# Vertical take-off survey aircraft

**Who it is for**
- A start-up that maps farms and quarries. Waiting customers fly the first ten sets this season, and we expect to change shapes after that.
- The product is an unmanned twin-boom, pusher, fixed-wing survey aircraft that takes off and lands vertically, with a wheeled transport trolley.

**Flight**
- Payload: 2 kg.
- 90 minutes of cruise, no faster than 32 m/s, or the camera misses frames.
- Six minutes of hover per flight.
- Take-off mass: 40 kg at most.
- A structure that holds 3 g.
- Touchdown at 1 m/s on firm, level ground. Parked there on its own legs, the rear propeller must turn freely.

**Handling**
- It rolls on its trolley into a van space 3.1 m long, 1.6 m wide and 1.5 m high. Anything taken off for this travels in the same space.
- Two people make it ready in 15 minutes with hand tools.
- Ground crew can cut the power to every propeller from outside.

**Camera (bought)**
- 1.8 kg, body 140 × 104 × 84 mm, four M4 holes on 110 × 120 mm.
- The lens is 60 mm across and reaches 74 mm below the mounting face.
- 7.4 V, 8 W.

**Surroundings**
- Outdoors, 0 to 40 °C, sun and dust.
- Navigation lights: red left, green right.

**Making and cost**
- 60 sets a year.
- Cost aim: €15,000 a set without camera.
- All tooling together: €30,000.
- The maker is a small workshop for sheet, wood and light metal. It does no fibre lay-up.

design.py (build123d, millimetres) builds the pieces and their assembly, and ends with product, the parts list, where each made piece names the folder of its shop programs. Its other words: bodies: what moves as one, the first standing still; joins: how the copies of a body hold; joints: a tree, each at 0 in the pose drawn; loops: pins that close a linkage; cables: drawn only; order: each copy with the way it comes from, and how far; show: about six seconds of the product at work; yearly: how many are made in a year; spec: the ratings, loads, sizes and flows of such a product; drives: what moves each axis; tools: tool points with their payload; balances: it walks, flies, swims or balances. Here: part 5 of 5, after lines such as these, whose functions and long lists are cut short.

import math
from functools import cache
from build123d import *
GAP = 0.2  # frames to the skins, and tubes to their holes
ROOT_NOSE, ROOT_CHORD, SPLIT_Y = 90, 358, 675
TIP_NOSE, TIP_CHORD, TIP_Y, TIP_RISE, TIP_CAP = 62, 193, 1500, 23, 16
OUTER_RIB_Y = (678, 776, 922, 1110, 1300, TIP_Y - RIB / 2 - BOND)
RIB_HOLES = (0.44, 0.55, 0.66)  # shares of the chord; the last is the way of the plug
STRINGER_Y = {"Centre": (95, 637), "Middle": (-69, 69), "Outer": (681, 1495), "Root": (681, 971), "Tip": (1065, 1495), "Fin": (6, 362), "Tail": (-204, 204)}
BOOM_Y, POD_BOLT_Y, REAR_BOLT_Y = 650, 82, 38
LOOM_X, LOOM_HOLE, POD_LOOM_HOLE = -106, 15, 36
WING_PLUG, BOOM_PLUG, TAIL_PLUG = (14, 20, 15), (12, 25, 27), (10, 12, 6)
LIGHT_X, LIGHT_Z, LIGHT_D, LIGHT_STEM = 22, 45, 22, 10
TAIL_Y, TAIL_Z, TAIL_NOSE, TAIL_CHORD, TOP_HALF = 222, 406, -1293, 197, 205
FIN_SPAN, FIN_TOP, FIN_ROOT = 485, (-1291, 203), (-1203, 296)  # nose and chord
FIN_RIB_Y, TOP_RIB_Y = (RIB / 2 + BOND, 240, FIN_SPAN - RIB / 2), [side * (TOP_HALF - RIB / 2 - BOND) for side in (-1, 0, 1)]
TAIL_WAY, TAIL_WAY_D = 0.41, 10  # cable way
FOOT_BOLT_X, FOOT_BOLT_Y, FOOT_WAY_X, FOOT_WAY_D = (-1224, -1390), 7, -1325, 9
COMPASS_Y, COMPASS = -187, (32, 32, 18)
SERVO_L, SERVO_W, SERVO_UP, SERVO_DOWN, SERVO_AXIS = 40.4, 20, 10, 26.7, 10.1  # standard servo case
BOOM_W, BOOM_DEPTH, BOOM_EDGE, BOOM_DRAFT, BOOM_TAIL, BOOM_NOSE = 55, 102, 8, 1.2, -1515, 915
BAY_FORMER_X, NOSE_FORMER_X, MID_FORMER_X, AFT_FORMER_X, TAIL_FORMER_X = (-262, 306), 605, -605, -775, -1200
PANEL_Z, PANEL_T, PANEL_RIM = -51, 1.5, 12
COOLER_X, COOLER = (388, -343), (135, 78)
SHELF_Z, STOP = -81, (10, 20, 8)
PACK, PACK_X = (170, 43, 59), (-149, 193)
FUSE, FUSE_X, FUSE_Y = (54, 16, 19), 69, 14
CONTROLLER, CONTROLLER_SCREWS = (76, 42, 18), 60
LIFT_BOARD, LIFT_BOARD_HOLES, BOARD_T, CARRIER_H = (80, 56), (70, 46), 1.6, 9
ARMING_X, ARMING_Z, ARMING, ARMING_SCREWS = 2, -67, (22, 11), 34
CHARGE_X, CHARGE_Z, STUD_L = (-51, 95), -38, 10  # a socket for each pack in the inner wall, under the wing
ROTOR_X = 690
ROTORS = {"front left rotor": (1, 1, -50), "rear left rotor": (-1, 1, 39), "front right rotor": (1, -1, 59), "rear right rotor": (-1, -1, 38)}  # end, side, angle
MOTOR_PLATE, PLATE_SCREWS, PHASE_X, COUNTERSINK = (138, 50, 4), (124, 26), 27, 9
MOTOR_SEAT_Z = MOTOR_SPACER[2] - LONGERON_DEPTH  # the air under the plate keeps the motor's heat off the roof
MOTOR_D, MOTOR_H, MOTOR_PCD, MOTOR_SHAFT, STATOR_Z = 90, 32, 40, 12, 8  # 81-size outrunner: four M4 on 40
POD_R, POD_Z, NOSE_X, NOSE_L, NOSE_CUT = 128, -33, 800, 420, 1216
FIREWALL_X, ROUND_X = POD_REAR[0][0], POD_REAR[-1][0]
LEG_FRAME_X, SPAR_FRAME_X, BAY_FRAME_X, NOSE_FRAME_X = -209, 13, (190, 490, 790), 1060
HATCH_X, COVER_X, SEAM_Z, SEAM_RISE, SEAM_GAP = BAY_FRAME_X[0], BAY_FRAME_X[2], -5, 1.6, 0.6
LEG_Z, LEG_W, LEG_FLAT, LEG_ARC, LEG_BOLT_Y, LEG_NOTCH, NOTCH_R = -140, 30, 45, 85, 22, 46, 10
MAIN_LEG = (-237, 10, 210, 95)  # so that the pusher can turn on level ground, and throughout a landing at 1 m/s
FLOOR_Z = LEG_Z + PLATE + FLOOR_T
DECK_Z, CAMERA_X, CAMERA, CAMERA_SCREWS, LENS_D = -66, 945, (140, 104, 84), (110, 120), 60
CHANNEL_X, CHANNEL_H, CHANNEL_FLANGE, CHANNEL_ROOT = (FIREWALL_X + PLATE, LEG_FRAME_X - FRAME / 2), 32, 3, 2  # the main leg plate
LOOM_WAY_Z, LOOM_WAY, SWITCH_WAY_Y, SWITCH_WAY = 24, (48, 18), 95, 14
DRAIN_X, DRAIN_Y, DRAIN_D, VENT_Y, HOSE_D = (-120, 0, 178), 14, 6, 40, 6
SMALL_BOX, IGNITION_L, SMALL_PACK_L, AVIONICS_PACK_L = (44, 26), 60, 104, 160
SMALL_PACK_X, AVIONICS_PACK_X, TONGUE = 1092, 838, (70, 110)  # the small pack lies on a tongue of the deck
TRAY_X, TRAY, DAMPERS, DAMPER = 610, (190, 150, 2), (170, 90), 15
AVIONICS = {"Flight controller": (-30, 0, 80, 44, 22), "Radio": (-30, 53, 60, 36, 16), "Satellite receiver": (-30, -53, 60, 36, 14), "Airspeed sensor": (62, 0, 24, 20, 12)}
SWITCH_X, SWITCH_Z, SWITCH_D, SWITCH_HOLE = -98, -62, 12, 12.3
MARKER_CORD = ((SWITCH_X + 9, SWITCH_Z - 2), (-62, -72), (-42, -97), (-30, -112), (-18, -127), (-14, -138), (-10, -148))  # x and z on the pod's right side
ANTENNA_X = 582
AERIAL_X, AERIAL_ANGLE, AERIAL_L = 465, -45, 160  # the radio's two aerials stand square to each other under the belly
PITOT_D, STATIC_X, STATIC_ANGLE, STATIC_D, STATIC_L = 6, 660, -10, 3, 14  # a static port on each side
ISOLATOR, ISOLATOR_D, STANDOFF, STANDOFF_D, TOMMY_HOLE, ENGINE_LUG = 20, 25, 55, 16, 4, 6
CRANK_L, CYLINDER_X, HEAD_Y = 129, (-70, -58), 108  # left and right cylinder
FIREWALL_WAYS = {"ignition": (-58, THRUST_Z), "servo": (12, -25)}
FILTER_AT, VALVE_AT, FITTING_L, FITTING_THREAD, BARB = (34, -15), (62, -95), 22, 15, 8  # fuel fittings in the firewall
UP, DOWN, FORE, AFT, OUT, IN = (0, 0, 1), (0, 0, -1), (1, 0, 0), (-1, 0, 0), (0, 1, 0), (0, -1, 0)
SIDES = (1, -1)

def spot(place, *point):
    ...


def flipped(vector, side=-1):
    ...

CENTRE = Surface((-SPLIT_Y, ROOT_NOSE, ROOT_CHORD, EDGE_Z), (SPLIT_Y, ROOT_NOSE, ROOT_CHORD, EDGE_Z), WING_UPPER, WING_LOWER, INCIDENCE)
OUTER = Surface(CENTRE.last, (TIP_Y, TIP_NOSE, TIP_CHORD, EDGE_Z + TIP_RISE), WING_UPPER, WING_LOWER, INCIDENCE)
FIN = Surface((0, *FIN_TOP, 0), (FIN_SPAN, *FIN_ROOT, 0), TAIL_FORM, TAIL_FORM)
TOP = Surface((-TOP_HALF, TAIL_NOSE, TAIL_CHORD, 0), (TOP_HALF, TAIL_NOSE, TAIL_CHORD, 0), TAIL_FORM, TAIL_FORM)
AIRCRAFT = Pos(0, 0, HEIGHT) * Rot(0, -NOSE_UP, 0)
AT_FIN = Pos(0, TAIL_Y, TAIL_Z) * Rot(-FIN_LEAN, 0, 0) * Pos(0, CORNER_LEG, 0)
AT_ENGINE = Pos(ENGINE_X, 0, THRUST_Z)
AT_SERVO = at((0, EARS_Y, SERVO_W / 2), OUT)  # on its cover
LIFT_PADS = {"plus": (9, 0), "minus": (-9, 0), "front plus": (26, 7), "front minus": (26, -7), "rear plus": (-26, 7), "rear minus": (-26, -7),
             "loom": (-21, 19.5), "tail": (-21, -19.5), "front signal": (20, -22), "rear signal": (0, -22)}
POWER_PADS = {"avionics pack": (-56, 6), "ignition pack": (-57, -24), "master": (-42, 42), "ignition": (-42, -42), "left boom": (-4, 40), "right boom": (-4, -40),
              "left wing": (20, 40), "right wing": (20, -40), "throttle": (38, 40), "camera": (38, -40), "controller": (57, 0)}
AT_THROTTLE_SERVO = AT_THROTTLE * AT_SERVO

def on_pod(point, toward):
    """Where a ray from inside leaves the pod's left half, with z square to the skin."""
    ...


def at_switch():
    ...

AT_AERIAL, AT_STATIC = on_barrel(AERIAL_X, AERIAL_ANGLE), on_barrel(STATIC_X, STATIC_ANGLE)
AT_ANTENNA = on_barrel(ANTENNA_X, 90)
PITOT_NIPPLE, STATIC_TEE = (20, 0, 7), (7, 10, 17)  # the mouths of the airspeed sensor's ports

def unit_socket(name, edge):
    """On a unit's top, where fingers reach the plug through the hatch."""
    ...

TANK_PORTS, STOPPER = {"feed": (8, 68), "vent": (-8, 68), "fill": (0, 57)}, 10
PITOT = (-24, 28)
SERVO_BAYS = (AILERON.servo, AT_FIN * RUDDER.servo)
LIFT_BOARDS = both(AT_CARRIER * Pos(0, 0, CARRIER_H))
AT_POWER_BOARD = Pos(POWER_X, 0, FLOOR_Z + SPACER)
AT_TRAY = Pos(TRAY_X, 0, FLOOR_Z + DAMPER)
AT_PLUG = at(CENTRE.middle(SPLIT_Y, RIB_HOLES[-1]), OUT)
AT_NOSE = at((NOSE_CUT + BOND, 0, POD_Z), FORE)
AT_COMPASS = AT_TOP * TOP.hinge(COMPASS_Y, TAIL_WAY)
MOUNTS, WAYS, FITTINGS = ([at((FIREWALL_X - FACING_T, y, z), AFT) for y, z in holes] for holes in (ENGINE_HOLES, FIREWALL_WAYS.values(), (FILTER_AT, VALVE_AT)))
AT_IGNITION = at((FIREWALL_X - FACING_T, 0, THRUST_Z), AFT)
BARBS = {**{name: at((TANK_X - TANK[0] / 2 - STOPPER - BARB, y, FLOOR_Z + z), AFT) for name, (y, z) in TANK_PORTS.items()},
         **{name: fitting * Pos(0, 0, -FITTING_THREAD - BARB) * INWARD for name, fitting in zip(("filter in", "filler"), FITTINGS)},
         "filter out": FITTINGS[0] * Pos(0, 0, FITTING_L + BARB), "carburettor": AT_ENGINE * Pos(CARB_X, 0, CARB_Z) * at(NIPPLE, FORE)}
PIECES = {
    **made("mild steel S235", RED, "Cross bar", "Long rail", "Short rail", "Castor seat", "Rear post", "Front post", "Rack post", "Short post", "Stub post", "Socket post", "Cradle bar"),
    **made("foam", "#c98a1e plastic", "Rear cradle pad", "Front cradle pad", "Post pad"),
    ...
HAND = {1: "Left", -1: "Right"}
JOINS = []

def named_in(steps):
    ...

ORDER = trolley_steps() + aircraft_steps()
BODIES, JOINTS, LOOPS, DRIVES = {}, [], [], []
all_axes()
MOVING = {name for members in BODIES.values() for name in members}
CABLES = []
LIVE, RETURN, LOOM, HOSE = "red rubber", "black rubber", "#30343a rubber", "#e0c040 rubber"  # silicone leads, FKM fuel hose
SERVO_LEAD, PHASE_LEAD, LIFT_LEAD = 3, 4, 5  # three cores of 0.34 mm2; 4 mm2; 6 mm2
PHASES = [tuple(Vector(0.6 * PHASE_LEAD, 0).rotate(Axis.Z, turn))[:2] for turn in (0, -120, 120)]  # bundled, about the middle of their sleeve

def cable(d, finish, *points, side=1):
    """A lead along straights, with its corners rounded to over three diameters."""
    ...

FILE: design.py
def boom_cables(side):
    board, lane = AIRCRAFT.inverse() * LIFT_BOARDS[side < 0], -16.5

    def pad(name):
        return flipped(spot(board, *LIFT_PADS[name], BOARD_T), side)

    def over(name, y):
        return Vector(pad(name).X, BOOM_Y + y, pad(name).Z)

    def boom(x, y, z):
        return Vector(x, BOOM_Y + y, z)

    def to_lane(name, x, y):
        """From a plug up to the lane over the packs; from the board's lower edge it rises at x, beside the heavy leads."""
        return [pad(name), over(name, 2.5), *[boom(x, -2, pad(name).Z)] * (pad(name).Z < PANEL_Z), boom(x, y, lane)]

    for end, name, pole, colour in ((1, "front", "plus", LIVE), (-1, "rear", "minus", RETURN)):
        pack, former_x, centre, charger = PACK_X[end > 0] - end * PACK[0] / 2, BAY_FORMER_X[end > 0], COOLER_X[end < 0], CHARGE_X[end > 0]
        near, far = centre - end * CONTROLLER[0] / 2, centre + end * CONTROLLER[0] / 2
        cable(LIFT_LEAD, colour, pad(pole), over(pole, 3), boom(pack, 3, PANEL_Z), side=side)
        cable(LIFT_LEAD, LIVE, boom(ARMING_X + end * (ARMING[0] / 2 + 2), FUSE_Y, ARMING_Z), boom(FUSE_X - FUSE[0] / 2 if end > 0 else pack, FUSE_Y, ARMING_Z), side=side)
        if end > 0:
            cable(LIFT_LEAD, LIVE, boom(FUSE_X + 15, FUSE_Y, SHELF_Z + FUSE[2]), boom(FUSE_X + 15, FUSE_Y, -40), boom(pack, FUSE_Y, -40), side=side)
        cable(3.5, LOOM, boom(charger, STUD_L - BOOM_W / 2, CHARGE_Z), boom(charger, -5, CHARGE_Z), boom(pack, -5, CHARGE_Z), side=side)
        for lead, finish in ((f"{name} plus", LIVE), (f"{name} minus", RETURN)):
            y = 15.5 if pad(lead).Z < PANEL_Z else 10.3
            cable(LIFT_LEAD, finish, pad(lead), over(lead, y), boom(pad(lead).X + end * 30, y, lane), boom(former_x - end * 22, y, lane),
                  boom(near - end * 16, 15.5, pad(lead).Z), boom(near, 15.5, pad(lead).Z), side=side)
        signal = f"{name} signal"
        riser = [boom(pad(signal).X, -3, -29)] * (pad(signal).Z < PANEL_Z)
        cable(3, LOOM, pad(signal), over(signal, -3), *riser, *(boom(x, 7.6, lane + 3) for x in (pad(signal).X + end * 35, former_x - end * 10)),
              boom(near - end * 12, 15.5, -35), boom(near, 15.5, -35), side=side)
        for phase, (nearer, y) in zip((1, 0, -1), PHASES):
            rise, z = end * (ROTOR_X - PHASE_X - nearer), nearer - 41
            cable(PHASE_LEAD, RETURN, boom(far, 16, PANEL_Z + 8 * phase), boom(far + end * 14, 16, PANEL_Z + 8 * phase), boom(far + end * (70 + 6 * y), y, z), boom(rise, y, z),
                  boom(rise, y, MOTOR_SEAT_Z + MOTOR_PLATE[2] + STATOR_Z), side=side)
    ribs, radius = CENTRE.middle(0, RIB_HOLES[1]), BOOM_PLUG[0] / 2
    cable(4.5, LOOM, *to_wing(f"{HAND[side].lower()} boom", side, 4), (LOOM_X, 4, OVER_TANK), (LOOM_X, 4, ribs.Z), (LOOM_X, BOOM_Y - radius, ribs.Z), side=side)
    cable(4.5, LOOM, *to_lane("loom", -52, -2), boom(LOOM_X + radius, 0, lane), side=side)
    cable(3.5, LOOM, *to_lane("tail", -46, -10), boom(-290, -10, lane), boom(MID_FORMER_X, -13, -22), boom(FOOT_WAY_X + 55, -13, -27),
          boom(FOOT_WAY_X, 0, -27), boom(FOOT_WAY_X, 0, -TAIL_PLUG[1] - GAP), side=side)

    def up_fin(x):
        return [boom(FOOT_WAY_X + x, -3, TAIL_PLUG[2]), spot(AT_FIN, FOOT_WAY_X + x, FIN_SPAN - 14, 2.5)]

    bay = SERVO_BAYS[1]
    cable(SERVO_LEAD, LOOM, *up_fin(-1.6), spot(bay, 28, 8, 12), *to_servo(bay), side=side)
    if side < 0:
        top = TOP.point(0, TAIL_WAY).X
        cable(2.5, LOOM, *up_fin(1.6), spot(bay, 34, 10, 12), spot(bay, 34, -70, 12), *(spot(AT_FIN, *FIN.middle(y, TAIL_WAY)) for y in (FIN_RIB_Y[1], 30)), spot(AT_FIN, top, 8, 0),
              (top, TAIL_Y, TAIL_Z), (top, -COMPASS_Y, TAIL_Z), flipped(AT_COMPASS.position), side=side)


def to_servo(bay):
    return [spot(bay * AT_SERVO, SERVO_AXIS + out, 0, 4 - SERVO_DOWN) for out in (13, 0)]


OVER_TANK = -12


def power_pad(name, rise=0):
    return spot(AT_POWER_BOARD, *POWER_PADS[name], BOARD_T + rise)


def to_wing(name, side, lane):
    """From the power board aft through the bulkhead and over the tank, drawn on the left."""
    return [flipped(power_pad(name), side), flipped(power_pad(name, 50), side), (HATCH_X + 35, lane, LOOM_WAY_Z), (HATCH_X - 30, lane, LOOM_WAY_Z), (ROOT_NOSE + 10, lane, OVER_TANK)]


def wing_cables(side):
    socket = AT_PLUG.position
    cable(4, LOOM, *to_wing(f"{HAND[side].lower()} wing", side, 10), (LOOM_X - 8, 10, OVER_TANK), (LOOM_X - 8, 10, socket.Z), (socket.X, 18, socket.Z), socket - Vector(0, WING_PLUG[1] + GAP, 0), side=side)
    plug = OUTER.middle(OUTER_RIB_Y[0], RIB_HOLES[2]) + Vector(0, 12, 0)
    holes, lead = [OUTER.middle(y, RIB_HOLES[1]) for y in OUTER_RIB_Y], to_servo(SERVO_BAYS[0])
    cable(SERVO_LEAD, LOOM, plug + Vector(2, 0, 0), plug + Vector(2, 15, 0), holes[1] + Vector(3, -15, 0), holes[2] + Vector(3, 12, 0), lead[0] - Vector(0, 25, 0), *lead, side=side)
    behind_servo = [OUTER.middle(y, RIB_HOLES[2]) for y in (STRINGER_Y["Root"][1], STRINGER_Y["Tip"][0])]
    cable(2, LOOM, plug - Vector(2, 0, 0), plug + Vector(-2, 15, 0), holes[1] - Vector(2, 15, 0), holes[2] + Vector(-2, 12, 0), *behind_servo, holes[3] - Vector(0, 12, 0), holes[5] - Vector(0, 20, 0),
          (holes[5].X, TIP_Y + 3.5, holes[5].Z), (LIGHT_X - LIGHT_STEM / 2, TIP_Y + 3.5, LIGHT_Z), side=side)


def socket(name, edge, rise=0):
    return spot(AT_TRAY * Pos(*AVIONICS[name][:2], TRAY[2]) * unit_socket(name, edge), 0, 0, rise)


def pod_cables():
    top = DECK_Z + SMALL_BOX[1]
    past_camera = [(CAMERA_X + end * 90, -64, top + 22) for end in (1, -1)]
    for name, d, x, y, run in (("avionics pack", PHASE_LEAD, AVIONICS_PACK_X, 30, []), ("ignition pack", 3, SMALL_PACK_X, -30, past_camera)):
        for shift, finish in ((d - 0.5, LIVE), (0.5 - d, RETURN)):
            cable(d, finish, *(Vector(p) + Vector(0, shift, 0) for p in ((x, y, top), (x, y, top + 22), *run, power_pad(name, 70), power_pad(name))))
    switch, (way_y, way_z) = spot(at_switch(), 0, 0, -22), FIREWALL_WAYS["ignition"]
    for name, side in (("master", 1), ("ignition", -1)):
        cable(4, LOOM, flipped(power_pad(name), side), flipped(power_pad(name, 45), side), (260, SWITCH_WAY_Y, SWITCH_Z), switch + Vector(SWITCH_D / 2, 0, 0), side=side)
    box = spot(AT_IGNITION, SMALL_BOX[0] / 2, 0, 16)
    cable(4, LOOM, switch - Vector(SWITCH_D / 2, 0, 0), (-135, switch.Y - 4, switch.Z), (LEG_FRAME_X + 14, -way_y, way_z), (box.X, -way_y, way_z), box, side=-1)
    for x, side in zip(CYLINDER_X, SIDES):
        cap, turn = spot(AT_ENGINE, x + 20, side * (HEAD_Y + 18), 0), spot(AT_IGNITION, side * 12, 14, SMALL_BOX[1] + 20)
        cable(5, "#8c8f92 rubber", turn + Vector(20, 0, 0), turn, (turn.X - 10, side * 100, turn.Z), cap + Vector(30, 0, 0), cap)
    cable(3, LOOM, *(spot(AT_IGNITION, 0, sag - 10, out) for sag, out in ((0, SMALL_BOX[1]), (0, 34), (8, 50), (0, 67), (0, ISOLATOR + STANDOFF))))  # the crank's pickup
    lead = spot(AT_THROTTLE_SERVO, SERVO_AXIS, 0, 4 - SERVO_DOWN)
    cable(SERVO_LEAD, LOOM, *to_wing("throttle", 1, 16), (-150, 16, OVER_TANK), (FIREWALL_X + 30, *FIREWALL_WAYS["servo"]), lead)
    cable(6, LOOM, power_pad("controller"), power_pad("controller", 52), socket("Flight controller", AFT, 23), socket("Flight controller", AFT))
    for name, mine, its in (("Radio", OUT, IN), ("Satellite receiver", IN, OUT), ("Airspeed sensor", FORE, AFT)):
        arch = socket("Flight controller", mine, 20)
        cable(3, LOOM, socket("Flight controller", mine), arch, socket(name, its, arch.Z - socket(name, its).Z), socket(name, its))
    cable(3, RETURN, socket("Satellite receiver", FORE), socket("Satellite receiver", FORE, 25), (COVER_X - 60, -15, -60), (COVER_X - 50, 0, 30), (ANTENNA_X, 0, 50),
          spot(AT_ANTENNA, 0, 0, -STUD_L))  # slack to lift the hatch
    for edge, rise, side in ((AFT, 20, 1), (FORE, 42, -1)):
        top = socket("Radio", edge, rise)
        cable(3, RETURN, socket("Radio", edge), top, (AERIAL_X + 55, side * 60, top.Z), *(flipped(spot(AT_AERIAL, 0, 0, -STUD_L - inward), side) for inward in (25, 0)))
    cable(4, LOOM, power_pad("camera"), power_pad("camera", 70), (COVER_X, -45, -28), (CAMERA_X - CAMERA[0] / 2, -30, -28))
    # A red cord hangs from the ignition switch and marks it for the ground crew.
    cable(2, "#6e1c1c fabric", *(spot(on_pod((x, 1, z), OUT), 0, 0, 2) for x, z in MARKER_CORD), side=-1)


def hoses():
    def on_barb(name, run):
        return [spot(BARBS[name], 0, 0, out) for out in (1 - BARB, run)]

    cable(HOSE_D, HOSE, *on_barb("feed", 60), *on_barb("filter in", 26)[::-1])
    cable(HOSE_D, HOSE, *on_barb("fill", 25), (-185, *VALVE_AT), *on_barb("filler", 26)[:1])
    outlet, inlet = on_barb("filter out", 8), on_barb("carburettor", 8)
    cable(HOSE_D, HOSE, *outlet, (outlet[1] + inlet[1]) / 2 - Vector(0, 0, 7), *inlet[::-1])
    # The vent rises in a loop over the tank's roof, and is tied down the front edge of the left main leg.
    x, thickness, radius, _ = MAIN_LEG
    x, start = x + (LEG_W + HOSE_D + 1) / 2, on_barb("vent", 24)
    over_web = LEG_Z + CHANNEL_H + 20
    loop = [(start[1].X, -25, -2), (start[1].X - 45, -25, -2), (start[1].X - 45, -25, over_web), (x, VENT_Y, over_web), (x, VENT_Y, LEG_Z - 38)]
    down_leg = [Vector(x, LEG_FLAT, LEG_Z - thickness / 2 - radius) + Vector(0, 0, radius).rotate(Axis.X, -turn) for turn in range(36, LEG_ARC, 12)]
    cable(HOSE_D, RETURN, *start, *loop, *down_leg)
    sensor, clear = AT_TRAY * Pos(*AVIONICS["Airspeed sensor"][:2], TRAY[2]), "#dfe3e6 rubber"
    nipple, tee = spot(sensor, *PITOT_NIPPLE), spot(sensor, *STATIC_TEE)
    cable(5, clear, nipple, nipple + Vector(25, 0, 0), (COVER_X + 15, 68, POD_Z), (NOSE_FRAME_X - 35, 66, POD_Z), (NOSE_CUT - 70, 0, POD_Z), spot(AT_NOSE, 0, 0, PITOT[0]))
    for side in SIDES:
        cable(5, clear, tee, tee + Vector(0, 35, 0), *(spot(AT_STATIC, 0, 0, -STATIC_L - inward) for inward in (25, 0)), side=side)


for hand in SIDES:
    boom_cables(hand)
    wing_cables(hand)
pod_cables()
hoses()

SPIN = dict(zip(ROTORS, (-1, 1, 1, -1)))


def petrol(place, start, end):
    start, end = (list(spot(AIRCRAFT * place, *point)) for point in (start, end))
    return {"of": "petrol", "bar": 0.1, "in": start, "out": end, "bore": 2}


def lift(turns):
    return {name: 360 * turns * sense for name, sense in SPIN.items()}


product = {
    "name": "Twin-boom hybrid VTOL survey aircraft on its trolley",
    "yearly": 60,
    "pieces": PIECES,
    "bodies": {"airframe": [name for name in named_in(ORDER) if name not in MOVING], **BODIES},
    "joins": JOINS,
    "joints": JOINTS,
    "loops": LOOPS,
    "drives": DRIVES,
    "tools": [{"on": "Camera deck-1", "at": list(spot(AIRCRAFT, CAMERA_X, 0, DECK_Z)), "payload_kg": 2}],
    "balances": True,
    # Lift rail, one in each boom: two 6S packs in series through a 125 A fuse and the arming link, 44.4 V, 58 A in hover, 140 A for seconds.
    #   Pulling the link cuts both rotors and parts the packs, which are then charged and balanced in place, each by its own socket.
    #   The lift board feeds two speed controllers (6 mm2 leads), which limit their current to 80 A and report it on the CAN pair; each drives and brakes
    #   one motor by three phase leads of 4 mm2, without an encoder, and loses its heat through its black plate.
    # Servo rail: the avionics pack, 7.4 V, 3 A on average and 22 A with every servo stalled, through a 30 A fuse and the transistors that the master switch turns on.
    #   Each servo has its own 5 A fuse, the camera 3 A and the lights 1 A: ailerons and lights by the wing looms and plugs,
    #   ruddervators by the boom looms and plugs, lift boards and tail plugs, the throttle by its own lead.
    # Logic rails: 5 V, 0.8 A twice over, from the avionics pack (master switch) and from the small pack (red switch), each with its own 3 A fuse and regulator.
    #   Either keeps the flight controller alive. It feeds radio, satellite receiver and airspeed sensor, and the compass on the CAN pair of the right boom and tail looms.
    #   Throttle pulses and pack voltages run in the boom looms, against a ground core that carries no servo current. Two coaxial leads join the radio to its aerials.
    # Ignition rail: the small pack, 7.4 V, 1 A, through its fuse, the red switch and the board's relay (open when unpowered) to the ignition box behind the firewall,
    #   which has two plug leads and the lead of the crank's pickup. Either the relay or the switch stops the engine.
    # Petrol: in by the filler coupling, out by the clunk and the filter to the carburettor's own pump; vent and overflow end at the left main leg's foot.
    #   The fuel bay drains through the belly, and holds nothing electric but leads and the two sealed switches.
    # Air data: the pitot tube, and the two static ports on a tee, go to the two sides of the airspeed sensor.
    "cables": CABLES,
    "order": ORDER,  # looms and the packs' straps are laid in before each skin is closed, and hoses with the tank
    "show": [
        {"move": {"left aileron": 20, "right aileron": -20, "left ruddervator": 25, "right ruddervator": 25, "throttle": -35, "pusher": 360}, "seconds": 1},
        {"move": {"left aileron": -20, "right aileron": 20, "left ruddervator": -25, "right ruddervator": -25, "pusher": 1080, **lift(2)}, "seconds": 1, "steady": True},
        {"move": {"left aileron": 0, "right aileron": 0, "left ruddervator": 20, "pusher": 2160, **lift(7)}, "seconds": 1.5, "steady": True},
        {"move": {"throttle": 35, "left ruddervator": -20, "right ruddervator": 20, "pusher": 4320, **lift(12)}, "seconds": 1.5, "steady": True},
        {"move": {"throttle": 0, "left ruddervator": 0, "right ruddervator": 0, "pusher": 6480, **lift(14)}, "seconds": 1.5, "steady": True},
    ],
    # The engine's temperatures are those of an air-cooled two-stroke at cruise; the fuel cools the carburettor.
    "spec": {"size": [2760, 3064, None], "grams": 45000, "volts": 44.4,
             "flows": [petrol(Pos(BARBS["fill"].position.X, 0, FLOOR_Z), (2, *TANK_PORTS["fill"]), (2, *TANK_PORTS["feed"])),
                       petrol(FITTINGS[0], (0, 0, 2 - FITTING_THREAD - BARB), (0, 0, FITTING_L + BARB - 2))],
             "hot": {"Silencer-1": 300, "Silencer-2": 300, "Engine crankcase-1": 130, "Plug cap-1": 110, "Plug cap-2": 110, "Engine crankshaft-1": 70, "Carburettor-1": 45, "Throttle lever-1": 45}},
}
